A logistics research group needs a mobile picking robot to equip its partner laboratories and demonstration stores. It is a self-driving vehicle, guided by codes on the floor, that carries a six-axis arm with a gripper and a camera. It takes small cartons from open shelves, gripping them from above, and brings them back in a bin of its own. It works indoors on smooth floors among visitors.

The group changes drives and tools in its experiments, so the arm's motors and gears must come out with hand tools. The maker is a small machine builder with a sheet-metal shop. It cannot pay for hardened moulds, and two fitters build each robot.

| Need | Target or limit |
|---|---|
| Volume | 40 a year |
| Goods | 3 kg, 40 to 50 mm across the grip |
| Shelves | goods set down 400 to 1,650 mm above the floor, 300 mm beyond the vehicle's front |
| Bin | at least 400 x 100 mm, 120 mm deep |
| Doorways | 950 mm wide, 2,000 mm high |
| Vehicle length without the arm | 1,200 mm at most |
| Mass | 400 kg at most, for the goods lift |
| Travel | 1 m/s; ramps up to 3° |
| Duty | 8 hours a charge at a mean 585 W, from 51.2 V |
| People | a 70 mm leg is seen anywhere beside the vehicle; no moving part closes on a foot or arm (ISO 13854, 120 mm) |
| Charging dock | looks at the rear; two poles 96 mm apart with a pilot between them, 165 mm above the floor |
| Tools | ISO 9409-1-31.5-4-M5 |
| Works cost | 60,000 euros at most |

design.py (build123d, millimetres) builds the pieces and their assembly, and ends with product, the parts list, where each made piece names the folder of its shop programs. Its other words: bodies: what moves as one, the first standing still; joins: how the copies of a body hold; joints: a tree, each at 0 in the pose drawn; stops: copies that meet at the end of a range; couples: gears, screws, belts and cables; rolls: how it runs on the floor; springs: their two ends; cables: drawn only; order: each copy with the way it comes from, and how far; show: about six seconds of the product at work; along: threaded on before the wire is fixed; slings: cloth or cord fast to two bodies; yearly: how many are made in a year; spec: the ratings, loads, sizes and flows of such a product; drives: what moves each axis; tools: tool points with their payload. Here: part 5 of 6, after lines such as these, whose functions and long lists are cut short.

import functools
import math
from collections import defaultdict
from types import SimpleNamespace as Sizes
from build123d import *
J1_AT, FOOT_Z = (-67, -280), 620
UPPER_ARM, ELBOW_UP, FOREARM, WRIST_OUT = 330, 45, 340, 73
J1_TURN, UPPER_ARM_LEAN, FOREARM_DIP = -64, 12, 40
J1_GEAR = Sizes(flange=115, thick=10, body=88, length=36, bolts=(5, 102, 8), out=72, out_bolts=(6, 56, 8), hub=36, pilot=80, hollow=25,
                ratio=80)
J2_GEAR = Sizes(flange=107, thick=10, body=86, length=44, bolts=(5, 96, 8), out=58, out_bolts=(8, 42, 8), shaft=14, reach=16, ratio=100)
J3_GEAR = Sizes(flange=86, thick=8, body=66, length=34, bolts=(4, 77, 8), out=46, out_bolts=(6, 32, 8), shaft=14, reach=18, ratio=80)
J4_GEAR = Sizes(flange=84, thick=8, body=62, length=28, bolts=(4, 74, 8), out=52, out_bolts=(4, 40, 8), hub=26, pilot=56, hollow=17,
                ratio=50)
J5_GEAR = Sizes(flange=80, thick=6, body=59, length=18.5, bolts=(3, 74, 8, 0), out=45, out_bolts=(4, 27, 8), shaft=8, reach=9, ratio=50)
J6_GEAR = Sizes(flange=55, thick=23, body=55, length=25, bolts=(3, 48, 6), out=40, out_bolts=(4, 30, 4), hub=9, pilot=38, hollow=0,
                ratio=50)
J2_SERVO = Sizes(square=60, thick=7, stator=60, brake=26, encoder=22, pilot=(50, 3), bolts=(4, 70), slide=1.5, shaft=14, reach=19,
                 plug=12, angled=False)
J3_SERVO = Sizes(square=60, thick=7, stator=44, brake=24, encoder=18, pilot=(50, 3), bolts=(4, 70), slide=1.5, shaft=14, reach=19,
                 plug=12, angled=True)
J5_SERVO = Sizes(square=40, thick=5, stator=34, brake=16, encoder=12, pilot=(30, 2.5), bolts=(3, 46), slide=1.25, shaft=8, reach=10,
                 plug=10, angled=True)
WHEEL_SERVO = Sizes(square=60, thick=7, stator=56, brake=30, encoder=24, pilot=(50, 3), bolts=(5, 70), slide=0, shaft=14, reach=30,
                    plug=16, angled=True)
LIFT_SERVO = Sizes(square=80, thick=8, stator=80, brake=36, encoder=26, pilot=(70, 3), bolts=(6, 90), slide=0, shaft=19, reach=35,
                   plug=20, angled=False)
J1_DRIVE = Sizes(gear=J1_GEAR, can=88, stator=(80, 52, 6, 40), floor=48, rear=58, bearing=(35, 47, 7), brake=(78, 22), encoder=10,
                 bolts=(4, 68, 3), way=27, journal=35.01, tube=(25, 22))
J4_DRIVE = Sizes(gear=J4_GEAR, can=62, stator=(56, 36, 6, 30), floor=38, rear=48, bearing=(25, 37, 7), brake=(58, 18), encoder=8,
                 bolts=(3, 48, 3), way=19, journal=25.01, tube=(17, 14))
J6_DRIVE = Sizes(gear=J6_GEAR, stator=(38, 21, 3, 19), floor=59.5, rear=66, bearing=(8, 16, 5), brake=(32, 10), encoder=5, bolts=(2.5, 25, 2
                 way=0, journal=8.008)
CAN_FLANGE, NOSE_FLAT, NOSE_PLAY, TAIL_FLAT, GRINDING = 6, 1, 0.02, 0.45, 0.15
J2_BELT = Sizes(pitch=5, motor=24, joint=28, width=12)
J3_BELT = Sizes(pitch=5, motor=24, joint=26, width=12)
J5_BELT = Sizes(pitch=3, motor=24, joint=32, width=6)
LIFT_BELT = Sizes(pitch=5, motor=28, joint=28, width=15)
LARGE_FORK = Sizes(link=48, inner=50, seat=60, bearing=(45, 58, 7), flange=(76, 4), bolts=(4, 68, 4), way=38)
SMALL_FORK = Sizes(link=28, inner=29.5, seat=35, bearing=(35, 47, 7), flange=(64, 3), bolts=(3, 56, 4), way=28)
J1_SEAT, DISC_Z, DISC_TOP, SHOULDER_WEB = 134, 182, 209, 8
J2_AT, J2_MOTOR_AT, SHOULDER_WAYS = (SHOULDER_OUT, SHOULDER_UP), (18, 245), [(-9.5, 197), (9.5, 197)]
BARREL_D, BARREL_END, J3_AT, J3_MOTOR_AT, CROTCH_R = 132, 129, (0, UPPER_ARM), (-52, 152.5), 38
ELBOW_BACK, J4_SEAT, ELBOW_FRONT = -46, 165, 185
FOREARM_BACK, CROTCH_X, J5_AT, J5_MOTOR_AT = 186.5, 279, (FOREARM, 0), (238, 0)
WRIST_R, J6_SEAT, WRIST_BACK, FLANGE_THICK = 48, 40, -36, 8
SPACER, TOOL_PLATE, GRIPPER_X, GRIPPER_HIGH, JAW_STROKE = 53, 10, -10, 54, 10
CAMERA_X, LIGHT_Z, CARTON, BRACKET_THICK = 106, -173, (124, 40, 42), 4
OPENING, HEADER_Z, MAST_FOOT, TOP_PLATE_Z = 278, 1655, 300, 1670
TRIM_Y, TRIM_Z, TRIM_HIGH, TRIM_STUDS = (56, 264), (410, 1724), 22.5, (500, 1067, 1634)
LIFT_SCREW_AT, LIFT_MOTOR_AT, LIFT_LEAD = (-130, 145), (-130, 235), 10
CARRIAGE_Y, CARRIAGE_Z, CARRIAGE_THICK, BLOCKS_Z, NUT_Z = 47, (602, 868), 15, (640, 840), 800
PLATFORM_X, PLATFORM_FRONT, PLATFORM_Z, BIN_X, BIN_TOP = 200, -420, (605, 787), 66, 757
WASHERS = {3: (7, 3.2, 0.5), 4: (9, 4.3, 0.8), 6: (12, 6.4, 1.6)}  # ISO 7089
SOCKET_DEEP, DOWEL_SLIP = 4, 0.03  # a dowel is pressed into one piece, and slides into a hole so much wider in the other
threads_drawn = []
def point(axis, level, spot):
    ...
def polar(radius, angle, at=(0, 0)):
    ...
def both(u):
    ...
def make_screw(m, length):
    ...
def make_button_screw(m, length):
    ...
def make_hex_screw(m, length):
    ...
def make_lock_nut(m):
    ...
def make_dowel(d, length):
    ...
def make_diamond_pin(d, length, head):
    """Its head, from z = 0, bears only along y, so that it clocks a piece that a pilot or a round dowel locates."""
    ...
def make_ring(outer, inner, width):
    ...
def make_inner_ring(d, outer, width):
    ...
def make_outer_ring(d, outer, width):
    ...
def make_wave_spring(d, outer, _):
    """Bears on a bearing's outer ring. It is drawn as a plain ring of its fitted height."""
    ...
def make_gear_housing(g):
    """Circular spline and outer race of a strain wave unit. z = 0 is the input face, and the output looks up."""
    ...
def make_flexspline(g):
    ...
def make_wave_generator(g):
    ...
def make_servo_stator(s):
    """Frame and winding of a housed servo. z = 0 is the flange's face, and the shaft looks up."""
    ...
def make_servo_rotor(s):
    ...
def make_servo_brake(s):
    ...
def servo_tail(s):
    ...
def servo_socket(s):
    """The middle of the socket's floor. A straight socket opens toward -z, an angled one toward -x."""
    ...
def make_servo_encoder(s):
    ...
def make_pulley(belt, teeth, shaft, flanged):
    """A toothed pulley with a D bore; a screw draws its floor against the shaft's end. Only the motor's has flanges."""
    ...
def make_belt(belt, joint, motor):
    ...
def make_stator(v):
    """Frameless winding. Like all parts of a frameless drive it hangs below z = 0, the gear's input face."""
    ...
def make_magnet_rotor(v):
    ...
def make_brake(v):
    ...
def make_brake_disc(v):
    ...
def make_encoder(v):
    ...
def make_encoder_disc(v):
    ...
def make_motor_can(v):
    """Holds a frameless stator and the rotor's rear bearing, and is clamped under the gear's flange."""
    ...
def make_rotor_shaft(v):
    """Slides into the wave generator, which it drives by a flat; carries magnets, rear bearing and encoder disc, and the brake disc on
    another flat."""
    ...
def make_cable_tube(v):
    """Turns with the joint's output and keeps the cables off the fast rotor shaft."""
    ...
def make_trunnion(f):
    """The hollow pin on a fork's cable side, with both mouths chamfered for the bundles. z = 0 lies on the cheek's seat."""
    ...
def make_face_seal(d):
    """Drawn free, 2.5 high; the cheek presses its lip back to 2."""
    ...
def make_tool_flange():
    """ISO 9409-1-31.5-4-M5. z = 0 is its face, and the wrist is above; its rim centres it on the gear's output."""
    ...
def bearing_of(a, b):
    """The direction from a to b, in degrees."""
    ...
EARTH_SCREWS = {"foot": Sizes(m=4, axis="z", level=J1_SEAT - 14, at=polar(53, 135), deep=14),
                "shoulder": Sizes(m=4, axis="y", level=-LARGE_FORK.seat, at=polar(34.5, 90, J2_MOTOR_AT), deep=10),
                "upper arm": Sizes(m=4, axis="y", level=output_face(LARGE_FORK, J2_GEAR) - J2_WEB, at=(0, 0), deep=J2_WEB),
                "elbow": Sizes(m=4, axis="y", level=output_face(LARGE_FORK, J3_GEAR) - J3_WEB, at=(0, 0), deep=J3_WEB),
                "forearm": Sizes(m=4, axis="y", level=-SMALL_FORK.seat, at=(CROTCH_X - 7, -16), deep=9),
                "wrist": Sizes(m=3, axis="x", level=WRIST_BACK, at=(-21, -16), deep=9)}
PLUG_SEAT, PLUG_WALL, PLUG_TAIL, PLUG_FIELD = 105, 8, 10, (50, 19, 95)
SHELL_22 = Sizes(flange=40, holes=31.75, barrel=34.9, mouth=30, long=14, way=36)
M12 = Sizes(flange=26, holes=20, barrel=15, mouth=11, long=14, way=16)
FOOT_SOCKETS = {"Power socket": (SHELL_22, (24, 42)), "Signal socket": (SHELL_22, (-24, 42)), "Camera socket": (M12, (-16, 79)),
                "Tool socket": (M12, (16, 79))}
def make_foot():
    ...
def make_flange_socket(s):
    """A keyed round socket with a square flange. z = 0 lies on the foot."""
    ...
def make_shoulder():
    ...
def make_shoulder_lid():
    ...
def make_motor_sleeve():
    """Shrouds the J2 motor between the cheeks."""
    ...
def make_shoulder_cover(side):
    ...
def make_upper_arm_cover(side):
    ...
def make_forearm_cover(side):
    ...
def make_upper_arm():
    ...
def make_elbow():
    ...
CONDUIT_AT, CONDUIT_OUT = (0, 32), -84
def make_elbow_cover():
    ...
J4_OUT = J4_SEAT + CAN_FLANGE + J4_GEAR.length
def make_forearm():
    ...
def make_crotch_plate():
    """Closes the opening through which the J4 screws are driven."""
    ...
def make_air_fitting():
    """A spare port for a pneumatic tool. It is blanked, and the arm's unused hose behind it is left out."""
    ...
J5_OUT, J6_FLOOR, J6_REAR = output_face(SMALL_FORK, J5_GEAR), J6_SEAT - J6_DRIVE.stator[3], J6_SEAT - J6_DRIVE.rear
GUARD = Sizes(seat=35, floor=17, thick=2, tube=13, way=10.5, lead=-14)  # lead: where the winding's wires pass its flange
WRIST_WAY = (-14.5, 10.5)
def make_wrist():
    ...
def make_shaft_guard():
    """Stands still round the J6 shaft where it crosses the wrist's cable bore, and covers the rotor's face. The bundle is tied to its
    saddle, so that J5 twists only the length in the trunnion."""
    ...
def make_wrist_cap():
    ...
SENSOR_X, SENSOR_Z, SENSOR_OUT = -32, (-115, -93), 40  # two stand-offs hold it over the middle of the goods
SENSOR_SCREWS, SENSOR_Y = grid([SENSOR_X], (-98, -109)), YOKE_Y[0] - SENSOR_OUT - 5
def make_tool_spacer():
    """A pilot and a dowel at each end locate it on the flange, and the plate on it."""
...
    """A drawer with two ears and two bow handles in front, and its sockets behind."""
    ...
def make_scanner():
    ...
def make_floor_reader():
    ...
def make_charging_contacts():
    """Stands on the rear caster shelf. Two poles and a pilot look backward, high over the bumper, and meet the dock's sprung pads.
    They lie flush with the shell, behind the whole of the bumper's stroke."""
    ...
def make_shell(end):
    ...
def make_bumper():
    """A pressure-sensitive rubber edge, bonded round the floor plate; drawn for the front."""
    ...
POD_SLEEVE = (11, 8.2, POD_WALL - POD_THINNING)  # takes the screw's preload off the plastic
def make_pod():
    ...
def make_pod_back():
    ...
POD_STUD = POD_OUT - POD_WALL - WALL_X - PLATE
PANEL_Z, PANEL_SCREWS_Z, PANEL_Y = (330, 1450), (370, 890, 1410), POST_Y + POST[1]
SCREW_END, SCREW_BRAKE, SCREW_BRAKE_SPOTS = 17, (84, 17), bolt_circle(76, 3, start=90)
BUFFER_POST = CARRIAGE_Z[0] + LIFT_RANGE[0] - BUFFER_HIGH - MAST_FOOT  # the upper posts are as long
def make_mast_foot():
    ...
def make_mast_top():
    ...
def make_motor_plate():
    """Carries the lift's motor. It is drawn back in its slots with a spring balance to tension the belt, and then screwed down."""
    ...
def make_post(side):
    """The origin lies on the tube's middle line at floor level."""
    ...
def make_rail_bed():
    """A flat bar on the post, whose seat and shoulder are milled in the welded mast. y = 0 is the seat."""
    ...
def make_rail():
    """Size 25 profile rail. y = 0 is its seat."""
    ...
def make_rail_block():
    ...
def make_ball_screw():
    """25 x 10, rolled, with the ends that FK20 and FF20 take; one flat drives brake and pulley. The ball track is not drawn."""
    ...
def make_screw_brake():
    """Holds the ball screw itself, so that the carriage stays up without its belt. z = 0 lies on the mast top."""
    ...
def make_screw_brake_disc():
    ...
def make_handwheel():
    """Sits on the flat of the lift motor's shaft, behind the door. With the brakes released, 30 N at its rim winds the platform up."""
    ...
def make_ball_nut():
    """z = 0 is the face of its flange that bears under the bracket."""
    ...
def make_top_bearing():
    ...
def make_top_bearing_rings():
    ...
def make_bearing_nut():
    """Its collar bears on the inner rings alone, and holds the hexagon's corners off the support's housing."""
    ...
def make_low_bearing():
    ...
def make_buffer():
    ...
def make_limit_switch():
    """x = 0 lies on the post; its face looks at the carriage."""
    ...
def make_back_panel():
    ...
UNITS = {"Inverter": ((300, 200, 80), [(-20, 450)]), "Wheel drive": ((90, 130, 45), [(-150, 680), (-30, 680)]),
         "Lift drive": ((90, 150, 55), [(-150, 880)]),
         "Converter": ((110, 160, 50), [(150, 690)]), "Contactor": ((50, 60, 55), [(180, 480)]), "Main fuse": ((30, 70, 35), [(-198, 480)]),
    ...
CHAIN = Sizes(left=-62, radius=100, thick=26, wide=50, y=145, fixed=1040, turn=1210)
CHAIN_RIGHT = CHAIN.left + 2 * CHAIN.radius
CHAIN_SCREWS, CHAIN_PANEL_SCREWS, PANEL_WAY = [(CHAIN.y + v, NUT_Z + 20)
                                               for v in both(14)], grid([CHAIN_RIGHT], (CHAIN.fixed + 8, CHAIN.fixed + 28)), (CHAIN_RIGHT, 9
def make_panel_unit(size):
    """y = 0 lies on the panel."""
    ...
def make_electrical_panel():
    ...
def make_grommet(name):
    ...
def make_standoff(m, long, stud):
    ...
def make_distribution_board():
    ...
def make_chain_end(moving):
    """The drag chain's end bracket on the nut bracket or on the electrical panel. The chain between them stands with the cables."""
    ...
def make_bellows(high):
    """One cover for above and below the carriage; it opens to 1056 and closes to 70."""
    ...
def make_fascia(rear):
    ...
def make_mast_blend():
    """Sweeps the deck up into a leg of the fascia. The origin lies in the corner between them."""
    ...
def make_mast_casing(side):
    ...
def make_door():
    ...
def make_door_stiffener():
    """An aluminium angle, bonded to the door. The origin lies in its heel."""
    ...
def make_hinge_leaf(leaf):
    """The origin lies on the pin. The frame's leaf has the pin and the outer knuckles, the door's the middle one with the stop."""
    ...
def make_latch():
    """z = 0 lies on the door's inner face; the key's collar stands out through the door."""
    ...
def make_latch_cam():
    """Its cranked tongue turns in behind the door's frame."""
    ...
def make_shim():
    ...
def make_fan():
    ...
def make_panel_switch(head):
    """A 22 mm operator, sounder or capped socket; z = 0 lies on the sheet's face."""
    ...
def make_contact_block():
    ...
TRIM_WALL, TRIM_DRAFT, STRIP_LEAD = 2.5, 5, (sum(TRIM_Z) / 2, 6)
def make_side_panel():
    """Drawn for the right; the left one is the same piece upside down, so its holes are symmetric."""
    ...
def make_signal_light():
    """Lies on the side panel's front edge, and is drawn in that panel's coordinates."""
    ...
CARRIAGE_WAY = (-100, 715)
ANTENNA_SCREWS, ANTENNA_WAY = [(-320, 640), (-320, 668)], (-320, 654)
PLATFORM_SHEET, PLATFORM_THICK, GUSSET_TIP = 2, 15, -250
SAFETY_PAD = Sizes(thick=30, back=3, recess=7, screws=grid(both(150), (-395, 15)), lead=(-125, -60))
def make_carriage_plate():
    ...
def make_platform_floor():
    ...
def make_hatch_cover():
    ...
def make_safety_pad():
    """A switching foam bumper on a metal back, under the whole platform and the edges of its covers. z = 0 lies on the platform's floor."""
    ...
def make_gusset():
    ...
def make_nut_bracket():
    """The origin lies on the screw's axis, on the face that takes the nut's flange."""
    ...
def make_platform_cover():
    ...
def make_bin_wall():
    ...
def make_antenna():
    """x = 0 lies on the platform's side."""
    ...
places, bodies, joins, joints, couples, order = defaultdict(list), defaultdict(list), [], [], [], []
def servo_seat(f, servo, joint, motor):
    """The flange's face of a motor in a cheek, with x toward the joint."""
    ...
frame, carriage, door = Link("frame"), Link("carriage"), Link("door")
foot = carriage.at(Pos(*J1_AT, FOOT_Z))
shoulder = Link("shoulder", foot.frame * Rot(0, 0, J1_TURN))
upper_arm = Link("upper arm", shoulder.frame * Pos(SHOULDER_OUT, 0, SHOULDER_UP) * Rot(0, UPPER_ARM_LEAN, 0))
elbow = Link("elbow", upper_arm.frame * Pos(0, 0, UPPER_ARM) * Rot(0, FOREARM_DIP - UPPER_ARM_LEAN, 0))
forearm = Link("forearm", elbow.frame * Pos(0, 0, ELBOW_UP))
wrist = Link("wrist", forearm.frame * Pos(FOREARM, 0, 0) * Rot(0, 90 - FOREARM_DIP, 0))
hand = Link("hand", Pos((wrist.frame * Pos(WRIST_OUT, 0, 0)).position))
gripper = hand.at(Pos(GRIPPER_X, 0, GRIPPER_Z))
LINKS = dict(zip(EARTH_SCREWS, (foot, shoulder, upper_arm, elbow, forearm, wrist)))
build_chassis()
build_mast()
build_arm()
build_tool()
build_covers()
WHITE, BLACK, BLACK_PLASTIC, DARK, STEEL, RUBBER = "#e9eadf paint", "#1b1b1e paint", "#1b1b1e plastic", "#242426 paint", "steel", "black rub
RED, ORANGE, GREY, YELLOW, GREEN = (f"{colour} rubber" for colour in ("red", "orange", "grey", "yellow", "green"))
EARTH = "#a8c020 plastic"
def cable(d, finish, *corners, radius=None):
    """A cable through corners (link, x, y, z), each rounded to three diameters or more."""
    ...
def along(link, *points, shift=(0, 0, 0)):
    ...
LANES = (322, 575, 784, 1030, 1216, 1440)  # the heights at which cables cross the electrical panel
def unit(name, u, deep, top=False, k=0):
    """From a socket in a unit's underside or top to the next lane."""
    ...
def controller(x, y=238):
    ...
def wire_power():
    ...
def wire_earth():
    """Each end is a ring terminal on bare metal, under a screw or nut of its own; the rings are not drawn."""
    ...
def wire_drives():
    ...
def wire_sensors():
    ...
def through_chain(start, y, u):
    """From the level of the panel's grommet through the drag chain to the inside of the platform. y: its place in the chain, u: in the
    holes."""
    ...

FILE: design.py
def wire_carriage():
    def climbing(start, trunk, v):
        return start + along(frame, (trunk, *start[-1][2:]), (trunk, 248, PANEL_WAY[1] + v))

    def straight(start, v):
        return [start[0], (*start[0][:3], PANEL_WAY[1] + v)]

    def plugged(name):
        s, (x, z) = FOOT_SOCKETS[name]
        return along(foot, (x, PLUG_SEAT + 80, z), (x, PLUG_SEAT + s.long - 2 * SOCKET_DEEP, z))
    cable(12, ORANGE, *through_chain(climbing(controller(0, 248), 244, -4), -9, 0), *plugged("Power socket"))
    cable(8, GREEN, *through_chain(climbing(controller(-20, 248), 262, 7), 1.5, -7), *plugged("Signal socket"))
    cable(7, GREY, *through_chain(unit("Vision computer", 70, 27) + along(frame, (40, PANEL_Y + 30, LANES[4]),
                                                                          (40, PANEL_Y + 40, PANEL_WAY[1] + 9)), 9.5, 3),
          *plugged("Camera socket"))
    cable(5, GREY, *through_chain(straight(unit("Safety controller", 0, 22, True), -14), -18, 4), *plugged("Tool socket"))
    cable(3, RUBBER, *through_chain(straight(unit("Network switch", 18, 24), 15), 15.5, -4),
          *along(carriage, (-189, -140, 715), (-189, ANTENNA_WAY[0], 715), (-189, *ANTENNA_WAY), (-PLATFORM_X, *ANTENNA_WAY)))
    cable(3.5, YELLOW, *through_chain(straight(unit("Safety controller", -8, 14, True), -8), 19, -2),
          *along(carriage, (*SAFETY_PAD.lead, CARRIAGE_WAY[1] + 19), (*SAFETY_PAD.lead, FOOT_Z - PLATFORM_THICK)))
    for y in both(12):  # the drag chain, 22 x 42 inside, between its end brackets
        cable(CHAIN.thick, BLACK_PLASTIC, (frame, CHAIN_RIGHT, CHAIN.y + y, CHAIN.fixed + 40),
              (frame, CHAIN_RIGHT, CHAIN.y + y, CHAIN.turn + CHAIN.radius),
              (carriage, CHAIN.left, CHAIN.y + y, CHAIN.turn + CHAIN.radius), (carriage, CHAIN.left, CHAIN.y + y, NUT_Z + 40),
              radius=CHAIN.radius - 1)


# Each bundle: its diameter, its bearing in the ring that they form in a joint, and its place in the row beside the J3 motor's socket
BUNDLES = {"J2": (7, 0, None), "J4": (6, 60, 12), "tool": (7, 120, -19), "J3": (7, 180, 0), "J5": (6, 240, -12), "J6": (6, 300, 19)}


GATHER_Y, GATHER_Z = 32, 14  # where the bundles begin, under the J1 motor


def in_foot(name):
    """A bundle's place beside and above the middle of the harness."""
    return polar(7.2, BUNDLES[name][1] + J1_TURN)


def from_socket(name, u=0, v=0, out=11):
    x, z = FOOT_SOCKETS[name][1]
    return along(foot, (x + u, PLUG_SEAT - PLUG_TAIL, z + v), (x + u, PLUG_SEAT - PLUG_TAIL - out, z + v))


def to_shoulder(name):
    """From the foot up through J1, and out through one of the shoulder's two holes."""
    angle = BUNDLES[name][1]
    u, v = polar(7.2, angle)
    side = 1 if u > 0 else -1
    x, z = polar(4.1, 2 * angle if side > 0 else 2 * angle - 180, SHOULDER_WAYS[side > 0])
    p, q = in_foot(name)
    return (along(foot, (p, GATHER_Y, GATHER_Z + q), (p, q, GATHER_Z + q))
            + along(shoulder, (u, v, z), (x, -30, z), (x, z - SHOULDER_WAYS[0][1] - 86, z)))


def to_upper_arm(name):
    """Up the shoulder's cheek, in through the J2 trunnion and up the neck."""
    (_, angle, row), along_belt = BUNDLES[name], bearing_of(J3_MOTOR_AT, J3_AT)
    u, v = polar(7.2, angle)
    x, z = polar(row, along_belt - 90, polar(-52, along_belt, J3_MOTOR_AT))
    return (to_shoulder(name) + along(shoulder, (J2_AT[0] + u, v - 86, J2_AT[1] - v))
            + along(upper_arm, (u, -14 - v, -v), (0.9 * row - 38, -18, 55 - 0.4 * row), (x, -25, z)))


def to_elbow(name):
    """Past the J3 motor's tail, up the upper arm's cheek and in through the J3 trunnion."""
    row, seat = BUNDLES[name][2], upper_arm.at(servo_seat(LARGE_FORK, J3_SERVO, J3_AT, J3_MOTOR_AT))
    tail, u = servo_tail(J3_SERVO), 0.55 * row
    return (to_upper_arm(name) + along(seat, (-34, row, tail - 7), (-2, row, tail - 7), (-2, row, tail - 58))
            + along(upper_arm, (u, -84, UPPER_ARM), (u, -16, UPPER_ARM)))


def plug(link, a, b, d=10):
    """A keyed plug, where a motor's own leads end."""
    cable(d, BLACK_PLASTIC, (link, *a), (link, *b))


def earth_lead(link, *corners, d=1.6):
    """An earth core, from where it leaves its bundle to the side of its screw's head."""
    s = EARTH_SCREWS[link]
    head = point(s.axis, s.level - d, s.at)
    cable(d, EARTH, *along(LINKS[link], *corners, tuple(head + (Vector(corners[-1]) - head).normalized() * 0.7 * s.m)))


def earth_arm():
    (_, *socket), (_, *turn) = from_socket("Power socket", -9, 9, 14)
    x, y = EARTH_SCREWS["foot"].at
    earth_lead("foot", socket, turn, (x, y + 30, J1_SEAT - 17), d=3)
    earth_lead("foot", (0, GATHER_Y, GATHER_Z), (0, GATHER_Y + 18, GATHER_Z), (x - 24, y, GATHER_Z + 10), (x - 24, y, J1_SEAT - 18), d=4)
    earth_lead("shoulder", (J2_MOTOR_AT[0] + 4, -80, J2_MOTOR_AT[1] + 2), (J2_MOTOR_AT[0], -61.6, J2_MOTOR_AT[1] + 20))
    earth_lead("upper arm", (-7.2, -30, 0), (-12, -8, 0), (-12, EARTH_SCREWS["upper arm"].level - 1.6, 0))
    earth_lead("elbow", (6.6, -35, 0), (8.5, 0, 0), (8.5, EARTH_SCREWS["elbow"].level - 1.6, 0))
    earth_lead("forearm", (232, -38, 0), (236, -40, -16), (262, -39, -16))
    earth_lead("wrist", (GUARD.floor - 3, GUARD.lead - 1.5, 2), (4, -16, 8), (-6, -16.1, WRIST_WAY[1]), (-24, -16.1, WRIST_WAY[1]),
               (WRIST_BACK - 3, -17, 9), (WRIST_BACK - 1.6, -21, -4))


def wire_arm():
    def bundle(name, *corners):
        cable(BUNDLES[name][0], GREY if name == "tool" else ORANGE, *corners)

    def to_forearm(name, v):
        return (to_elbow(name) + along(elbow, (55, 0, ELBOW_UP + v), (100, 0, ELBOW_UP + v))
                + along(forearm, (190, 0, v), (J4_OUT + 15.5, 0, v)))

    for name in BUNDLES:  # the tails from the sockets
        p, q = in_foot(name)
        tails = [(GREEN, from_socket("Camera socket")), (GREY, from_socket("Tool socket"))] if name == "tool" else [
            (ORANGE, from_socket("Power socket", p, q))]
        for finish, start in [*tails, (GREY, from_socket("Signal socket", p, q))]:
            cable(4, finish, *start, *along(foot, (p, GATHER_Y + 12, GATHER_Z + q), (p, GATHER_Y, GATHER_Z + q)))
    winding = J1_SEAT + CAN_FLANGE - J1_DRIVE.stator[3] - 4
    power, signal = (from_socket(f"{kind} socket", 0, 13) for kind in ("Power", "Signal"))
    (_, x, y, z), joint = signal[-1], 20
    cable(4, ORANGE, *power, *along(foot, (0, 57, z), (0, 57, z + 13)))
    plug(foot, (0, 57, z + 13), (0, 57, winding - 13))
    cable(4, ORANGE, *along(foot, (0, 57, winding - 13), (0, 57, winding), (0, 38, winding)))
    cable(4, GREY, *signal)
    plug(foot, (x, y, z), (x, y - joint, z))
    for u, level in zip(both(2), (71, 55)):  # J1 brake and encoder
        cable(3, GREY, *along(foot, (x + u, y - joint, z), (x + u, y - joint - 6, z), (*polar(47, 118 - u), level),
                              (*polar(38.8, 118 - u), level)))
    x, z = J2_MOTOR_AT
    bundle("J2", *to_shoulder("J2"), (shoulder, x, -86, z),
           (shoulder.at(servo_seat(LARGE_FORK, J2_SERVO, J2_AT, J2_MOTOR_AT)), *servo_socket(J2_SERVO)))
    seat, socket = upper_arm.at(servo_seat(LARGE_FORK, J3_SERVO, J3_AT, J3_MOTOR_AT)), servo_socket(J3_SERVO)
    bundle("J3", *to_upper_arm("J3"), (seat, -22, *socket[1:]), (seat, *socket))

    winding = J4_SEAT + CAN_FLANGE - J4_DRIVE.stator[3] - 4
    bundle("J4", *to_elbow("J4"), *along(elbow, (40, -6, -4), (55, -6, -4)))
    plug(elbow, (55, -6, -4), (78, -6, -4))
    cable(4, ORANGE, *along(elbow, (78, -6, -4), (90, -6, -4), (winding, 0, -4), (winding, 0, ELBOW_UP - 26)))
    for x, y in zip((114, 101), both(3.5)):  # J4 brake and encoder
        cable(2.5, GREY, *along(elbow, (78, y - 6, -3), (x, y, -3), (x, y, ELBOW_UP - 28.8)))

    seat, socket = forearm.at(servo_seat(SMALL_FORK, J5_SERVO, J5_AT, J5_MOTOR_AT)), servo_socket(J5_SERVO)
    bundle("J5", *to_forearm("J5", -3.2), (seat, J4_OUT + 15.5 - J5_MOTOR_AT[0], 0, socket[2]), (seat, *socket))
    bundle("J6", *to_forearm("J6", 3.2), *along(forearm, (J4_OUT + 15.5, -45, 8), (245, -47, 12), (260, -47, 12)))
    plug(forearm, (260, -47, 12), (282, -47, 12))
    cable(6, ORANGE, *along(forearm, (282, -47, 12), (288, -47, 12), (305, -51, 9), (FOREARM - 1, -51, 1.2)),
          *along(wrist, (-1.5, GUARD.lead, 0), (GUARD.floor, GUARD.lead, 0)), radius=18)
    cable(4, ORANGE, *along(wrist, (GUARD.floor, GUARD.lead, 0), (J6_FLOOR, GUARD.lead, 0)))
    for x, v in zip((-31, -38.5), both(1.1)):  # J6 brake and encoder, from the bundle's end at the guard
        cable(2, GREY, *along(wrist, (GUARD.floor - 3, GUARD.lead, 3 + v), (3, GUARD.lead, 8 + v), (-6, WRIST_WAY[0], WRIST_WAY[1] + v),
                              (-24, WRIST_WAY[0], WRIST_WAY[1] + v), (x, -13.3, 9.8 + v)))
    bundle("tool", *to_elbow("tool"), *along(elbow, (-30, 0, CONDUIT_AT[1]), (CONDUIT_OUT - 2, 0, CONDUIT_AT[1])))


def wire_tool():
    """The tool cable goes on inside the conduit, and thin leads branch off at the camera."""
    cable(CONDUIT_D, RUBBER, *along(elbow, (CONDUIT_OUT - 2, 0, CONDUIT_AT[1]), (-168, 0, CONDUIT_AT[1]), (-168, 0, 158), (-40, 0, 164),
                                    (40, 0, BRACKET_TOP + 20), (135, 0, BRACKET_TOP + 20)),
          *along(hand, (58, 38, 238), (92, 14, 168), (CAMERA_X, 0, 90), (CAMERA_X, 0, -68)))
    cable(2.5, RUBBER, *along(hand, (CAMERA_X + 14.5, 0, -120), (CAMERA_X + 43, 0, -132), (CAMERA_X + 44.5, 0, LIGHT_Z)))
    sensor = [(60, 57, -76), (SENSOR_X, 57, -76), (SENSOR_X, SENSOR_Y, -76), (SENSOR_X, SENSOR_Y, SENSOR_Z[1])]
    for y, end in ((-26, [(GRIPPER_X + 15, -26, -76)]), (26, sensor)):
        cable(3, "white rubber", *along(hand, (CAMERA_X, y * 0.4, -76), (CAMERA_X, y, -76), (81, y, -76), (81, y, -150), (60, y, -150),
                                        (60, y, -76), *end))


wire_power()
wire_earth()
wire_drives()
wire_sensors()
wire_carriage()
wire_arm()
earth_arm()
wire_tool()

# ---------------------------------------------------------------- materials and bought units

S235, S355, DC01, C45 = "mild steel S235", "structural steel S355", "steel DC01", "steel C45"
AL, AL_SHEET, CAST, NYLON = "aluminium 6061-T6", "aluminium 5052-H32", "aluminium A356", "PA12"

CASTER = "swivel castor 75 mm, 150 kg"
WHEEL = "polyurethane drive wheel 200 x 44"
WHEEL_GEARBOX = "planetary wheel gearbox 25:1 with two sealed wheel bearings"
WHEEL_MOTOR = "servo motor 400 W 48 V 1.27 N m with encoder and brake 1.3 N m"
LIFT_MOTOR = "servo motor 750 W 48 V 2.4 N m with absolute encoder and brake 3.2 N m"
RAIL = "profile rail guide size 25 with sealed blocks"
BALL_SCREW = "ball screw 25 x 10 with flanged nut"
FIXED_BEARING = "screw support FK20 with paired angular contact bearings"
FLOATING_BEARING = "screw support FF20 with ball bearing"
J1_MOTOR = "frameless servo motor 400 W 1.3 N m, 80 x 34"
J2_MOTOR = "AC servo motor 500 W 1.6 N m, 6000 rpm at most, with absolute encoder and brake 1.5 N m"
J3_MOTOR = "AC servo motor 300 W 0.95 N m, 6000 rpm at most, with absolute encoder and brake 1.3 N m"
J4_MOTOR = "frameless servo motor 100 W 0.43 N m, 56 x 24"
J5_MOTOR = "AC servo motor 100 W 0.32 N m, 6500 rpm at most, with absolute encoder and brake 0.35 N m"
J6_MOTOR = "frameless servo motor 50 W 0.16 N m, 38 x 16"
J1_BRAKE, J4_BRAKE, J6_BRAKE = (f"spring brake 24 V {torque} N m" for torque in (2, 0.6, 0.2))
J1_ENCODER, J4_ENCODER, J6_ENCODER = (f"multi-turn absolute encoder, {d} mm bore" for d in (34, 24, 7))
J1_REDUCER, J2_REDUCER, J3_REDUCER, J4_REDUCER, J5_REDUCER, J6_REDUCER = (
    f"strain wave reducer size {size}, {g.ratio}:1, {kind} unit with crossed roller bearing and lip seal"
    for size, g, kind in ((25, J1_GEAR, "hollow"), (25, J2_GEAR, "high-torque shaft"), (20, J3_GEAR, "high-torque shaft"),
                          (17, J4_GEAR, "hollow"), (17, J5_GEAR, "flat"), (14, J6_GEAR, "flat")))
J1_BEARING, J4_BEARING, J6_BEARING = (f"sealed ball bearing {number} C3, {' x '.join(map(str, v.bearing))}"
                                      for number, v in ((6807, J1_DRIVE), (6805, J4_DRIVE), (688, J6_DRIVE)))
LARGE_BEARING, SMALL_BEARING = "sealed ball bearing 6809, 45 x 58 x 7", "sealed ball bearing 6807, 35 x 47 x 7"
GRIPPER = "electric parallel gripper 160 N, 12 mm a jaw, 24 V servo with driver, encoder and spring brake, rack and pinion"
STOP_BUTTON, MAIN_SWITCH_UNIT = "emergency stop button 22 mm, two NC contacts", "main key switch 22 mm, 60 V 10 A DC"
RESET_UNIT, RELEASE_UNIT = "push button 22 mm, one NO contact", "hold-to-run push button 22 mm, two NO contacts"
SELECTOR_UNIT, NETWORK_SOCKET = "rotary key selector 22 mm, off and eight ways, 24 V 2 A", "capped RJ45 panel socket 22 mm"
HORN, SERVICE_SOCKET = "panel sounder 22 mm, 24 V 1 W, 85 dB", "capped 12-pole panel socket 22 mm, 5 A"
HOLDING_BRAKE = "spring brake 24 V 5 N m, 84 x 17, D bore 17"
HINGE, LATCH = "cabinet hinge 60 x 72 with 120 degree stop", "quarter-turn cabinet latch with square key and friction ring"
threads_of = {}


def made(folder, material, finish):
    return {"folder": folder, "material": material, "finish": finish}


def bought(name, grams, finish, **more):
    return {"bought": name, "grams": grams, "finish": finish, **more}


def copies(name, make):
    """All copies of a piece, each at its place. Notes the threads that were drawn in it."""
    threads_of[name] = threads_drawn[:]
    threads_drawn.clear()
    return [place * make for place in places[name]]


if __name__ == "__main__":
    assembly = Compound(children=[
        *copies("Floor plate", make_floor_plate()),  # Floor plate
        *copies("Side wall", make_side_wall()),  # Side wall
        *copies("Bulkhead", make_bulkhead()),  # Bulkhead
        *copies("Front bulkhead", make_front_bulkhead()),  # Front bulkhead
        *copies("Battery runner", make_battery_runner()),  # Battery runner
        *copies("Scanner shelf", make_scanner_shelf()),  # Scanner shelf
        *copies("Deck bar", make_deck_bar()),  # Deck bar
        *copies("Deck beam", make_deck_beam()),  # Deck beam
        *copies("Caster shelf", make_caster_shelf()),  # Caster shelf
        *copies("Mast pad", make_mast_pad()),  # Mast pad
        *copies("Swing arm", make_swing_arm()),  # Swing arm
        *copies("Pivot boss", make_pivot_boss()),  # Pivot boss
        *copies("Pivot bush", make_pivot_bush()),  # Pivot bush
        *copies("Pivot shaft", make_pivot_shaft()),  # Pivot shaft
        *copies("Shaft collar", make_shaft_collar()),  # Shaft collar
        *copies("Shaft washer", make_ring(24, 6.4, 1.6)),  # Shaft washer
        *copies("Set screw M6x6", make_set_screw(6, 6)),  # Set screw M6x6
        *copies("Washer M3", make_ring(*WASHERS[3])),  # Washer M3
        *copies("Washer M4", make_ring(*WASHERS[4])),  # Washer M4
        *copies("Washer M6", make_ring(*WASHERS[6])),  # Washer M6
        *copies("Lock nut M3", make_lock_nut(3)),  # Lock nut M3
        *copies("Lock nut M5", make_lock_nut(5)),  # Lock nut M5
        *copies("Wheel spring", make_wheel_spring()),  # Wheel spring
        *copies("Spring cap", make_spring_cap()),  # Spring cap
        *copies("Caster plate", make_caster_plate()),  # Caster plate
        *copies("Caster fork", make_caster_fork()),  # Caster fork
        *copies("Caster wheel", make_caster_wheel()),  # Caster wheel
        *copies("Wheel gearbox", make_wheel_gearbox()),  # Wheel gearbox
        *copies("Wheel gearbox output", make_wheel_gearbox_output()),  # Wheel gearbox output
        *copies("Wheel gearbox input", make_wheel_gearbox_input()),  # Wheel gearbox input
        *copies("Wheel hub", make_wheel_hub()),  # Wheel hub
        *copies("Wheel tyre", make_wheel_tyre()),  # Wheel tyre
        *copies("Wheel motor stator", make_servo_stator(WHEEL_SERVO)),  # Wheel motor stator
        *copies("Wheel motor rotor", make_servo_rotor(WHEEL_SERVO)),  # Wheel motor rotor
        *copies("Wheel brake", make_servo_brake(WHEEL_SERVO)),  # Wheel brake
        *copies("Wheel encoder", make_servo_encoder(WHEEL_SERVO)),  # Wheel encoder
        *copies("Lift motor stator", make_servo_stator(LIFT_SERVO)),  # Lift motor stator

        *copies("Lift motor rotor", make_servo_rotor(LIFT_SERVO)),  # Lift motor rotor
        *copies("Lift brake", make_servo_brake(LIFT_SERVO)),  # Lift brake
        *copies("Lift encoder", make_servo_encoder(LIFT_SERVO)),  # Lift encoder
        *copies("J2 motor stator", make_servo_stator(J2_SERVO)),  # J2 motor stator
        *copies("J2 motor rotor", make_servo_rotor(J2_SERVO)),  # J2 motor rotor
        *copies("J2 brake", make_servo_brake(J2_SERVO)),  # J2 brake
        *copies("J2 encoder", make_servo_encoder(J2_SERVO)),  # J2 encoder
        *copies("J3 motor stator", make_servo_stator(J3_SERVO)),  # J3 motor stator
        *copies("J3 motor rotor", make_servo_rotor(J3_SERVO)),  # J3 motor rotor
        *copies("J3 brake", make_servo_brake(J3_SERVO)),  # J3 brake
        *copies("J3 encoder", make_servo_encoder(J3_SERVO)),  # J3 encoder
        *copies("J5 motor stator", make_servo_stator(J5_SERVO)),  # J5 motor stator
        *copies("J5 motor rotor", make_servo_rotor(J5_SERVO)),  # J5 motor rotor
        *copies("J5 brake", make_servo_brake(J5_SERVO)),  # J5 brake
        *copies("J5 encoder", make_servo_encoder(J5_SERVO)),  # J5 encoder
        *copies("Floor camera", make_floor_reader()),  # Floor camera
        *copies("Camera standoff", make_standoff(5, READER_UP, 7)),  # Camera standoff
        *copies("Laser scanner", make_scanner()),  # Laser scanner
        *copies("Charging contacts", make_charging_contacts()),  # Charging contacts
        *copies("Arm controller", make_arm_controller()),  # Arm controller
        *copies("Battery", make_battery()),  # Battery
        *copies("Mast foot", make_mast_foot()),  # Mast foot
        *copies("Right post", make_post(1)),  # Right post
        *copies("Left post", make_post(-1)),  # Left post
        *copies("Rail bed", make_rail_bed()),  # Rail bed
        *copies("Mast top", make_mast_top()),  # Mast top
        *copies("Guide rail", make_rail()),  # Guide rail
        *copies("Rail block", make_rail_block()),  # Rail block
        *copies("Ball screw", make_ball_screw()),  # Ball screw
        *copies("Ball nut", make_ball_nut()),  # Ball nut
        *copies("Nut bracket", make_nut_bracket()),  # Nut bracket
        *copies("Fixed bearing unit", make_top_bearing()),  # Fixed bearing unit
        *copies("Fixed bearing inner rings", make_top_bearing_rings()),  # Fixed bearing inner rings
        *copies("Lock nut", make_bearing_nut()),  # Lock nut
        *copies("Floating bearing unit", make_low_bearing()),  # Floating bearing unit
        *copies("Floating bearing inner ring", make_ring(30, 20, 14)),  # Floating bearing inner ring
        *copies("Screw brake", make_screw_brake()),  # Screw brake
        *copies("Screw brake disc", make_screw_brake_disc()),  # Screw brake disc
        *copies("Handwheel", make_handwheel()),  # Handwheel
        *copies("Motor plate", make_motor_plate()),  # Motor plate
        *copies("Lift pulley 28T", make_pulley(LIFT_BELT, LIFT_BELT.motor, LIFT_SERVO.shaft, True)),  # Lift pulley 28T
        *copies("Lift screw pulley 28T", make_pulley(LIFT_BELT, LIFT_BELT.joint, SCREW_END, False)),  # Lift screw pulley 28T
        *copies("Lift belt", make_belt(LIFT_BELT, LIFT_SCREW_AT, LIFT_MOTOR_AT)),  # Lift belt
        *copies("Buffer", make_buffer()),  # Buffer
        *copies("Buffer post", make_standoff(6, BUFFER_POST, 10)),  # Buffer post
        *copies("Limit switch", make_limit_switch()),  # Limit switch
        *copies("Electrical panel", make_electrical_panel()),  # Electrical panel
        *copies("Drag chain moving end", make_chain_end(True)),  # Drag chain moving end
        *copies("Drag chain fixed end", make_chain_end(False)),  # Drag chain fixed end
        *copies("Large grommet", make_grommet("Large grommet")),  # Large grommet
        *copies("Small grommet", make_grommet("Small grommet")),  # Small grommet
        *copies("Back panel", make_back_panel()),  # Back panel
        *copies("Inverter", make_panel_unit(UNITS["Inverter"][0])),  # Inverter
        *copies("Wheel drive", make_panel_unit(UNITS["Wheel drive"][0])),  # Wheel drive
        *copies("Lift drive", make_panel_unit(UNITS["Lift drive"][0])),  # Lift drive
        *copies("Converter", make_panel_unit(UNITS["Converter"][0])),  # Converter
        *copies("Contactor", make_panel_unit(UNITS["Contactor"][0])),  # Contactor
        *copies("Bus terminals", make_panel_unit(UNITS["Bus terminals"][0])),  # Bus terminals
        *copies("Main fuse", make_panel_unit(UNITS["Main fuse"][0])),  # Main fuse
        *copies("Control fuse", make_panel_unit(UNITS["Control fuse"][0])),  # Control fuse
        *copies("Earth bar", make_panel_unit(UNITS["Earth bar"][0])),  # Earth bar
        *copies("Safety controller", make_panel_unit(UNITS["Safety controller"][0])),  # Safety controller
        *copies("Vehicle computer", make_panel_unit(UNITS["Vehicle computer"][0])),  # Vehicle computer
        *copies("Vision computer", make_panel_unit(UNITS["Vision computer"][0])),  # Vision computer
        *copies("Network switch", make_panel_unit(UNITS["Network switch"][0])),  # Network switch
        *copies("Board standoff", make_standoff(3, 10, 5)),  # Board standoff
        *copies("Distribution board", make_distribution_board()),  # Distribution board
        *copies("Carriage plate", make_carriage_plate()),  # Carriage plate
        *copies("Platform floor", make_platform_floor()),  # Platform floor
        *copies("Hatch cover", make_hatch_cover()),  # Hatch cover
        *copies("Safety pad", make_safety_pad()),  # Safety pad
        *copies("Gusset", make_gusset()),  # Gusset
        *copies("Platform cover", make_platform_cover()),  # Platform cover
        *copies("Bin wall", make_bin_wall()),  # Bin wall
        *copies("Antenna", make_antenna()),  # Antenna
        *copies("Lower bellows", make_bellows(CARRIAGE_Z[0] - MAST_FOOT)),  # Lower bellows
        *copies("Upper bellows", make_bellows(TOP_PLATE_Z - CARRIAGE_Z[1])),  # Upper bellows
        *copies("Foot", make_foot()),  # Foot
        *copies("Shoulder", make_shoulder()),  # Shoulder
        *copies("Upper arm", make_upper_arm()),  # Upper arm
        *copies("Elbow", make_elbow()),  # Elbow
        *copies("Forearm", make_forearm()),  # Forearm
        *copies("Power socket", make_flange_socket(SHELL_22)),  # Power socket
        *copies("Signal socket", make_flange_socket(SHELL_22)),  # Signal socket
        *copies("Camera socket", make_flange_socket(M12)),  # Camera socket
        *copies("Tool socket", make_flange_socket(M12)),  # Tool socket
        *copies("Wrist", make_wrist()),  # Wrist
        *copies("Shoulder belt cover", make_shoulder_cover(1)),  # Shoulder belt cover
        *copies("Shoulder cable cover", make_shoulder_cover(-1)),  # Shoulder cable cover
        *copies("Upper arm belt cover", make_upper_arm_cover(1)),  # Upper arm belt cover
        *copies("Upper arm cable cover", make_upper_arm_cover(-1)),  # Upper arm cable cover
        *copies("Forearm belt cover", make_forearm_cover(1)),  # Forearm belt cover
        *copies("Forearm cable cover", make_forearm_cover(-1)),  # Forearm cable cover
        *copies("Elbow cover", make_elbow_cover()),  # Elbow cover
        *copies("Wrist cap", make_wrist_cap()),  # Wrist cap
        *copies("Motor sleeve", make_motor_sleeve()),  # Motor sleeve
        *copies("Shoulder lid", make_shoulder_lid()),  # Shoulder lid
        *copies("Crotch plate", make_crotch_plate()),  # Crotch plate
        *copies("J1 gear housing", make_gear_housing(J1_GEAR)),  # J1 gear housing
        *copies("J1 flexspline", make_flexspline(J1_GEAR)),  # J1 flexspline
        *copies("J1 wave generator", make_wave_generator(J1_GEAR)),  # J1 wave generator
        *copies("J2 gear housing", make_gear_housing(J2_GEAR)),  # J2 gear housing
        *copies("J2 flexspline", make_flexspline(J2_GEAR)),  # J2 flexspline
        *copies("J2 wave generator", make_wave_generator(J2_GEAR)),  # J2 wave generator
        *copies("J3 gear housing", make_gear_housing(J3_GEAR)),  # J3 gear housing
        *copies("J3 flexspline", make_flexspline(J3_GEAR)),  # J3 flexspline
        *copies("J3 wave generator", make_wave_generator(J3_GEAR)),  # J3 wave generator
        *copies("J4 gear housing", make_gear_housing(J4_GEAR)),  # J4 gear housing
        *copies("J4 flexspline", make_flexspline(J4_GEAR)),  # J4 flexspline
        *copies("J4 wave generator", make_wave_generator(J4_GEAR)),  # J4 wave generator
        *copies("J5 gear housing", make_gear_housing(J5_GEAR)),  # J5 gear housing
        *copies("J5 flexspline", make_flexspline(J5_GEAR)),  # J5 flexspline
        *copies("J5 wave generator", make_wave_generator(J5_GEAR)),  # J5 wave generator
        *copies("J6 gear housing", make_gear_housing(J6_GEAR)),  # J6 gear housing
        *copies("J6 flexspline", make_flexspline(J6_GEAR)),  # J6 flexspline
        *copies("J6 wave generator", make_wave_generator(J6_GEAR)),  # J6 wave generator
        *copies("J1 motor can", make_motor_can(J1_DRIVE)),  # J1 motor can
        *copies("J1 cable tube", make_cable_tube(J1_DRIVE)),  # J1 cable tube
        *copies("J1 rotor shaft", make_rotor_shaft(J1_DRIVE)),  # J1 rotor shaft
        *copies("J1 motor stator", make_stator(J1_DRIVE)),  # J1 motor stator
        *copies("J1 motor rotor", make_magnet_rotor(J1_DRIVE)),  # J1 motor rotor
        *copies("J1 brake", make_brake(J1_DRIVE)),  # J1 brake
        *copies("J1 brake disc", make_brake_disc(J1_DRIVE)),  # J1 brake disc
        *copies("J1 encoder", make_encoder(J1_DRIVE)),  # J1 encoder
        *copies("J1 encoder disc", make_encoder_disc(J1_DRIVE)),  # J1 encoder disc
        *copies("J1 rotor bearing outer ring", make_outer_ring(*J1_DRIVE.bearing)),  # J1 rotor bearing outer ring
        *copies("J1 rotor bearing inner ring", make_inner_ring(*J1_DRIVE.bearing)),  # J1 rotor bearing inner ring
        *copies("J1 wave spring", make_wave_spring(*J1_DRIVE.bearing)),  # J1 wave spring
        *copies("J4 motor can", make_motor_can(J4_DRIVE)),  # J4 motor can
        *copies("J4 cable tube", make_cable_tube(J4_DRIVE)),  # J4 cable tube
        *copies("J4 rotor shaft", make_rotor_shaft(J4_DRIVE)),  # J4 rotor shaft
        *copies("J4 motor stator", make_stator(J4_DRIVE)),  # J4 motor stator
        *copies("J4 motor rotor", make_magnet_rotor(J4_DRIVE)),  # J4 motor rotor
        *copies("J4 brake", make_brake(J4_DRIVE)),  # J4 brake
        *copies("J4 brake disc", make_brake_disc(J4_DRIVE)),  # J4 brake disc
        *copies("J4 encoder", make_encoder(J4_DRIVE)),  # J4 encoder
        *copies("J4 encoder disc", make_encoder_disc(J4_DRIVE)),  # J4 encoder disc
        *copies("J4 rotor bearing outer ring", make_outer_ring(*J4_DRIVE.bearing)),  # J4 rotor bearing outer ring
        *copies("J4 rotor bearing inner ring", make_inner_ring(*J4_DRIVE.bearing)),  # J4 rotor bearing inner ring
        *copies("J4 wave spring", make_wave_spring(*J4_DRIVE.bearing)),  # J4 wave spring
        *copies("J6 rotor shaft", make_rotor_shaft(J6_DRIVE)),  # J6 rotor shaft
        *copies("J6 motor stator", make_stator(J6_DRIVE)),  # J6 motor stator
        *copies("J6 motor rotor", make_magnet_rotor(J6_DRIVE)),  # J6 motor rotor
        *copies("J6 brake", make_brake(J6_DRIVE)),  # J6 brake
        *copies("J6 brake disc", make_brake_disc(J6_DRIVE)),  # J6 brake disc
        *copies("J6 encoder", make_encoder(J6_DRIVE)),  # J6 encoder
        *copies("J6 encoder disc", make_encoder_disc(J6_DRIVE)),  # J6 encoder disc
        *copies("J6 rotor bearing outer ring", make_outer_ring(*J6_DRIVE.bearing)),  # J6 rotor bearing outer ring
        *copies("J6 rotor bearing inner ring", make_inner_ring(*J6_DRIVE.bearing)),  # J6 rotor bearing inner ring
        *copies("J6 wave spring", make_wave_spring(*J6_DRIVE.bearing)),  # J6 wave spring
        *copies("J6 shaft guard", make_shaft_guard()),  # J6 shaft guard
        *copies("Large trunnion", make_trunnion(LARGE_FORK)),  # Large trunnion
        *copies("Large fork bearing outer ring", make_outer_ring(*LARGE_FORK.bearing)),  # Large fork bearing outer ring
        *copies("Large fork bearing inner ring", make_inner_ring(*LARGE_FORK.bearing)),  # Large fork bearing inner ring
        *copies("Small trunnion", make_trunnion(SMALL_FORK)),  # Small trunnion
        *copies("Small fork bearing outer ring", make_outer_ring(*SMALL_FORK.bearing)),  # Small fork bearing outer ring
        *copies("Small fork bearing inner ring", make_inner_ring(*SMALL_FORK.bearing)),  # Small fork bearing inner ring
        *copies("Large pulley 24T", make_pulley(J2_BELT, J2_BELT.motor, J2_SERVO.shaft, True)),  # Large pulley 24T
        *copies("Large pulley 26T", make_pulley(J3_BELT, J3_BELT.joint, J3_GEAR.shaft, False)),  # Large pulley 26T
        *copies("Large pulley 28T", make_pulley(J2_BELT, J2_BELT.joint, J2_GEAR.shaft, False)),  # Large pulley 28T
        *copies("Small pulley 24T", make_pulley(J5_BELT, J5_BELT.motor, J5_SERVO.shaft, True)),  # Small pulley 24T
        *copies("Small pulley 32T", make_pulley(J5_BELT, J5_BELT.joint, J5_GEAR.shaft, False)),  # Small pulley 32T
        *copies("J2 belt", make_belt(J2_BELT, J2_AT, J2_MOTOR_AT)),  # J2 belt
        *copies("J3 belt", make_belt(J3_BELT, J3_AT, J3_MOTOR_AT)),  # J3 belt
        *copies("J5 belt", make_belt(J5_BELT, J5_AT, J5_MOTOR_AT)),  # J5 belt
        *copies("J2 face seal", make_face_seal(BARREL_D - 6)),  # J2 face seal
        *copies("J3 face seal", make_face_seal(84)),  # J3 face seal
        *copies("Air fitting", make_air_fitting()),  # Air fitting
        *copies("Conduit bracket", make_conduit_bracket()),  # Conduit bracket
        *copies("Conduit gland", make_conduit_gland()),  # Conduit gland
        *copies("Conduit clamp", make_conduit_clamp()),  # Conduit clamp
        *copies("Dowel 4x12", make_dowel(4, 12)),  # Dowel 4x12
        *copies("Diamond pin 4x12", make_diamond_pin(4, 12, 4)),  # Diamond pin 4x12
        *copies("Diamond pin 5x10", make_diamond_pin(5, 10, 5)),  # Diamond pin 5x10
        *copies("Dowel 6x20", make_dowel(6, 20)),  # Dowel 6x20
        *copies("Tool flange", make_tool_flange()),  # Tool flange
        *copies("Tool spacer", make_tool_spacer()),  # Tool spacer
        *copies("Tool plate", make_tool_plate()),  # Tool plate
        *copies("Sensor yoke", make_sensor_yoke()),  # Sensor yoke
        *copies("Finger", make_finger()),  # Finger
        *copies("Gripper", make_gripper()),  # Gripper
        *copies("Gripper rotor", make_gripper_rotor()),  # Gripper rotor
        *copies("Gripper jaw", make_jaw()),  # Gripper jaw
        *copies("Finger pad", make_finger_pad()),  # Finger pad
        *copies("Goods sensor", make_goods_sensor()),  # Goods sensor
        *copies("Sensor standoff", make_standoff(3, SENSOR_OUT, 6)),  # Sensor standoff
        *copies("Camera bracket", make_camera_bracket()),  # Camera bracket
        *copies("Camera", make_camera()),  # Camera
        *copies("Camera lens", make_lens()),  # Camera lens
        *copies("Ring light", make_ring_light()),  # Ring light
        *copies("Carton", make_carton()),  # Carton
        *copies("Mast fascia", make_fascia(False)),  # Mast fascia
        *copies("Mast blend", make_mast_blend()),  # Mast blend
        *copies("Door frame", make_fascia(True)),  # Door frame
        *copies("Right mast casing", make_mast_casing(1)),  # Right mast casing
        *copies("Left mast casing", make_mast_casing(-1)),  # Left mast casing
        *copies("Panel standoff", make_standoff(5, TRIM_HIGH - TRIM_WALL, 10)),  # Panel standoff
        *copies("Hood shim", make_shim()),  # Hood shim
        *copies("Side panel", make_side_panel()),  # Side panel
        *copies("Signal light", make_signal_light()),  # Signal light
        *copies("Door", make_door()),  # Door
        *copies("Door stiffener", make_door_stiffener()),  # Door stiffener
        *copies("Frame hinge leaf", make_hinge_leaf(1)),  # Frame hinge leaf
        *copies("Door hinge leaf", make_hinge_leaf(-1)),  # Door hinge leaf
        *copies("Latch", make_latch()),  # Latch
        *copies("Latch cam", make_latch_cam()),  # Latch cam
        *copies("Fan", make_fan()),  # Fan
        *copies("Stop button", make_panel_switch(40)),  # Stop button
        *copies("Stop button contacts", make_contact_block()),  # Stop button contacts
        *copies("Main switch", make_panel_switch(26)),  # Main switch
        *copies("Main switch contacts", make_contact_block()),  # Main switch contacts
        *copies("Reset button", make_panel_switch(26)),  # Reset button
        *copies("Reset button contacts", make_contact_block()),  # Reset button contacts
        *copies("Brake release", make_panel_switch(26)),  # Brake release
        *copies("Brake release contacts", make_contact_block()),  # Brake release contacts
        *copies("Brake selector", make_panel_switch(26)),  # Brake selector
        *copies("Brake selector contacts", make_contact_block()),  # Brake selector contacts
        *copies("Service socket", make_panel_switch(26)),  # Service socket
        *copies("Service socket contacts", make_contact_block()),  # Service socket contacts
        *copies("Network socket", make_panel_switch(26)),  # Network socket
        *copies("Network socket contacts", make_contact_block()),  # Network socket contacts
        *copies("Horn", make_panel_switch(26)),  # Horn
        *copies("Horn contacts", make_contact_block()),  # Horn contacts
        *copies("Front bumper", make_bumper()),  # Front bumper
        *copies("Front shell", make_shell(-1)),  # Front shell
        *copies("Rear bumper", make_bumper()),  # Rear bumper
        *copies("Rear shell", make_shell(1)),  # Rear shell
        *copies("Pod", make_pod()),  # Pod
        *copies("Pod back", make_pod_back()),  # Pod back
        *copies("Pod sleeve", make_ring(*POD_SLEEVE)),  # Pod sleeve
        *copies("Pod stud", make_standoff(8, POD_STUD, 10)),  # Pod stud
        *copies("Button screw M3x8 with nylon patch", make_button_screw(3, 8)),  # Button screw M3x8 with nylon patch
        *copies("Button screw M3x16 with nylon patch", make_button_screw(3, 16)),  # Button screw M3x16 with nylon patch
        *copies("Button screw M4x6 with nylon patch", make_button_screw(4, 6)),  # Button screw M4x6 with nylon patch
        *copies("Button screw M4x8 with nylon patch", make_button_screw(4, 8)),  # Button screw M4x8 with nylon patch
        *copies("Button screw M4x10 with nylon patch", make_button_screw(4, 10)),  # Button screw M4x10 with nylon patch
        *copies("Button screw M4x16 with nylon patch", make_button_screw(4, 16)),  # Button screw M4x16 with nylon patch
        *copies("Button screw M5x12 with nylon patch", make_button_screw(5, 12)),  # Button screw M5x12 with nylon patch
        *copies("Button screw M5x16 with nylon patch", make_button_screw(5, 16)),  # Button screw M5x16 with nylon patch
        *copies("Button screw M8x16 with nylon patch", make_button_screw(8, 16)),  # Button screw M8x16 with nylon patch
        *copies("Screw M2.5x20 with thread lock", make_screw(2.5, 20)),  # Screw M2.5x20 with thread lock
        *copies("Screw M3x8 with thread lock", make_screw(3, 8)),  # Screw M3x8 with thread lock
        *copies("Screw M3x10 with thread lock", make_screw(3, 10)),  # Screw M3x10 with thread lock
        *copies("Screw M3x12 with thread lock", make_screw(3, 12)),  # Screw M3x12 with thread lock
        *copies("Screw M3x16 with thread lock", make_screw(3, 16)),  # Screw M3x16 with thread lock
        *copies("Screw M3x25 with thread lock", make_screw(3, 25)),  # Screw M3x25 with thread lock
        *copies("Screw M3x35 with thread lock", make_screw(3, 35)),  # Screw M3x35 with thread lock
        *copies("Screw M4x12 with thread lock", make_screw(4, 12)),  # Screw M4x12 with thread lock
        *copies("Screw M4x16 with thread lock", make_screw(4, 16)),  # Screw M4x16 with thread lock
        *copies("Screw M4x25 with thread lock", make_screw(4, 25)),  # Screw M4x25 with thread lock
        *copies("Screw M4x40 with thread lock", make_screw(4, 40)),  # Screw M4x40 with thread lock
        *copies("Screw M4x50 with thread lock", make_screw(4, 50)),  # Screw M4x50 with thread lock
        *copies("Screw M5x10 with thread lock", make_screw(5, 10)),  # Screw M5x10 with thread lock
        *copies("Screw M5x16 with thread lock", make_screw(5, 16)),  # Screw M5x16 with thread lock
        *copies("Screw M5x20 with thread lock", make_screw(5, 20)),  # Screw M5x20 with thread lock
        *copies("Screw M5x25 with thread lock", make_screw(5, 25)),  # Screw M5x25 with thread lock
        *copies("Hex screw M5x35 with thread lock", make_hex_screw(5, 35)),  # Hex screw M5x35 with thread lock
        *copies("Screw M5x65 with thread lock", make_screw(5, 65)),  # Screw M5x65 with thread lock
        *copies("Screw M6x12 with thread lock", make_screw(6, 12)),  # Screw M6x12 with thread lock
        *copies("Screw M6x16 with thread lock", make_screw(6, 16)),  # Screw M6x16 with thread lock
        *copies("Screw M6x20 with thread lock", make_screw(6, 20)),  # Screw M6x20 with thread lock
        *copies("Screw M6x25 with thread lock", make_screw(6, 25)),  # Screw M6x25 with thread lock
        *copies("Screw M6x30 with thread lock", make_screw(6, 30)),  # Screw M6x30 with thread lock
        *copies("Screw M8x12 with thread lock", make_screw(8, 12)),  # Screw M8x12 with thread lock
        *copies("Screw M8x25 with thread lock", make_screw(8, 25)),  # Screw M8x25 with thread lock
        *copies("Screw M8x30 with thread lock", make_screw(8, 30)),  # Screw M8x30 with thread lock
        *copies("Screw M10x25 with thread lock", make_screw(10, 25)),  # Screw M10x25 with thread lock
    ])

pieces = {
    "Floor plate": made("floor_plate", S235, BLACK),
    "Side wall": made("side_wall", S235, BLACK),
    "Bulkhead": made("bulkhead", S235, BLACK),
    "Front bulkhead": made("front_bulkhead", S235, BLACK),
    "Battery runner": made("battery_runner", S235, BLACK),
    "Scanner shelf": made("scanner_shelf", S235, BLACK),
    "Deck bar": made("deck_bar", S235, BLACK),
    "Deck beam": made("deck_beam", AL, "aluminium"),
    "Caster shelf": made("caster_shelf", S235, BLACK),
    "Mast pad": made("mast_pad", S235, BLACK),
    "Swing arm": made("swing_arm", S235, BLACK),
    "Pivot boss": made("pivot_boss", S235, BLACK),
    "Pivot bush": bought("flanged bronze bush 20 x 24 x 25", 36, "bronze", material="phosphor bronze"),
    "Pivot shaft": made("pivot_shaft", C45, "blackened steel"),
    "Shaft collar": bought("shaft collar DIN 705 A20", 52, "zinc steel"),
    "Shaft washer": bought("mudguard washer 6.4 x 24", 5, "zinc steel"),
    "Set screw M6x6": {"bought": "ISO4026 M6x6"},
    "Washer M3": {"bought": "ISO7089 M3"},
    "Washer M4": {"bought": "ISO7089 M4"},
    "Washer M6": {"bought": "ISO7089 M6"},
    "Lock nut M3": {"bought": "ISO10511 M3"},
    "Lock nut M5": {"bought": "ISO7040 M5"},
    "Wheel spring": made("wheel_spring", "spring steel", "blackened steel"),
    "Spring cap": made("spring_cap", AL, "aluminium"),
    "Caster plate": bought(CASTER, 260, "zinc steel"),
    "Caster fork": bought(CASTER, 280, "zinc steel"),
    "Caster wheel": bought(CASTER, 260, "dark grey plastic"),
    "Wheel gearbox": bought(WHEEL_GEARBOX, 1700, STEEL),
    "Wheel gearbox output": bought(WHEEL_GEARBOX, 900, STEEL),
    "Wheel gearbox input": bought(WHEEL_GEARBOX, 180, STEEL),
    "Wheel hub": bought(WHEEL, 1400, "aluminium"),
    "Wheel tyre": bought(WHEEL, 460, "dark grey rubber", material="TPU"),
    "Wheel motor stator": bought(WHEEL_MOTOR, 900, DARK),
    "Wheel motor rotor": bought(WHEEL_MOTOR, 330, STEEL),
    "Wheel brake": bought(WHEEL_MOTOR, 380, DARK),
    "Wheel encoder": bought(WHEEL_MOTOR, 120, "black plastic"),
    "Lift motor stator": bought(LIFT_MOTOR, 1900, DARK),
    "Lift motor rotor": bought(LIFT_MOTOR, 650, STEEL),
    "Lift brake": bought(LIFT_MOTOR, 650, DARK),
    "Lift encoder": bought(LIFT_MOTOR, 170, "black plastic"),
    "J2 motor stator": bought(J2_MOTOR, 1000, DARK),
    "J2 motor rotor": bought(J2_MOTOR, 360, STEEL),
    "J2 brake": bought(J2_MOTOR, 340, DARK),
    "J2 encoder": bought(J2_MOTOR, 100, "black plastic"),
    "J3 motor stator": bought(J3_MOTOR, 720, DARK),
    "J3 motor rotor": bought(J3_MOTOR, 270, STEEL),
    "J3 brake": bought(J3_MOTOR, 320, DARK),
    "J3 encoder": bought(J3_MOTOR, 90, "black plastic"),
    "J5 motor stator": bought(J5_MOTOR, 260, DARK),
    "J5 motor rotor": bought(J5_MOTOR, 90, STEEL),
    "J5 brake": bought(J5_MOTOR, 120, DARK),
    "J5 encoder": bought(J5_MOTOR, 40, "black plastic"),
    "Floor camera": bought("floor code camera with LED light, 24 V 6 W", 320, DARK),
    "Camera standoff": bought("hexagon standoff M5 x 65, male and female", 28, "zinc steel"),
    "Laser scanner": bought("safety laser scanner 4 m, 270 degrees, with switched fields, 24 V 6 W", 600, "black plastic"),
    "Charging contacts": bought("charging collector, two copper poles and a pilot in POM, 60 V 40 A", 1100, "copper"),
    "Arm controller": bought("six-axis robot controller with servo amplifiers, 230 V 1.5 kVA", 12000, "light grey paint"),
    "Battery": bought("LiFePO4 battery 51.2 V 105 Ah with BMS protection, thermistor, charge relay and CAN", 44000, "#28518a paint"),
    "Mast foot": made("mast_foot", S235, BLACK),
    "Right post": made("right_post", S235, BLACK),
    "Left post": made("left_post", S235, BLACK),
    "Rail bed": made("rail_bed", S235, BLACK),
    "Mast top": made("mast_top", S235, BLACK),
    "Guide rail": bought(RAIL, 4200, STEEL),
    "Rail block": bought(RAIL, 510, STEEL),
    "Ball screw": bought(BALL_SCREW, 4900, STEEL),
    "Ball nut": bought(BALL_SCREW, 480, STEEL),
    "Nut bracket": made("nut_bracket", AL, "aluminium"),
    "Fixed bearing unit": bought(FIXED_BEARING, 850, "blackened steel"),
    "Fixed bearing inner rings": bought(FIXED_BEARING, 200, STEEL),
    "Lock nut": bought("hexagon bearing lock nut M20 x 1 with collar, self-locking", 45, "blackened steel"),
    "Screw brake": bought(HOLDING_BRAKE, 560, DARK),
    "Screw brake disc": bought(HOLDING_BRAKE, 90, STEEL),
    "Handwheel": made("handwheel", AL_SHEET, "aluminium"),
    "Motor plate": made("motor_plate", S235, "zinc steel"),
    "Floating bearing unit": bought(FLOATING_BEARING, 330, "blackened steel"),
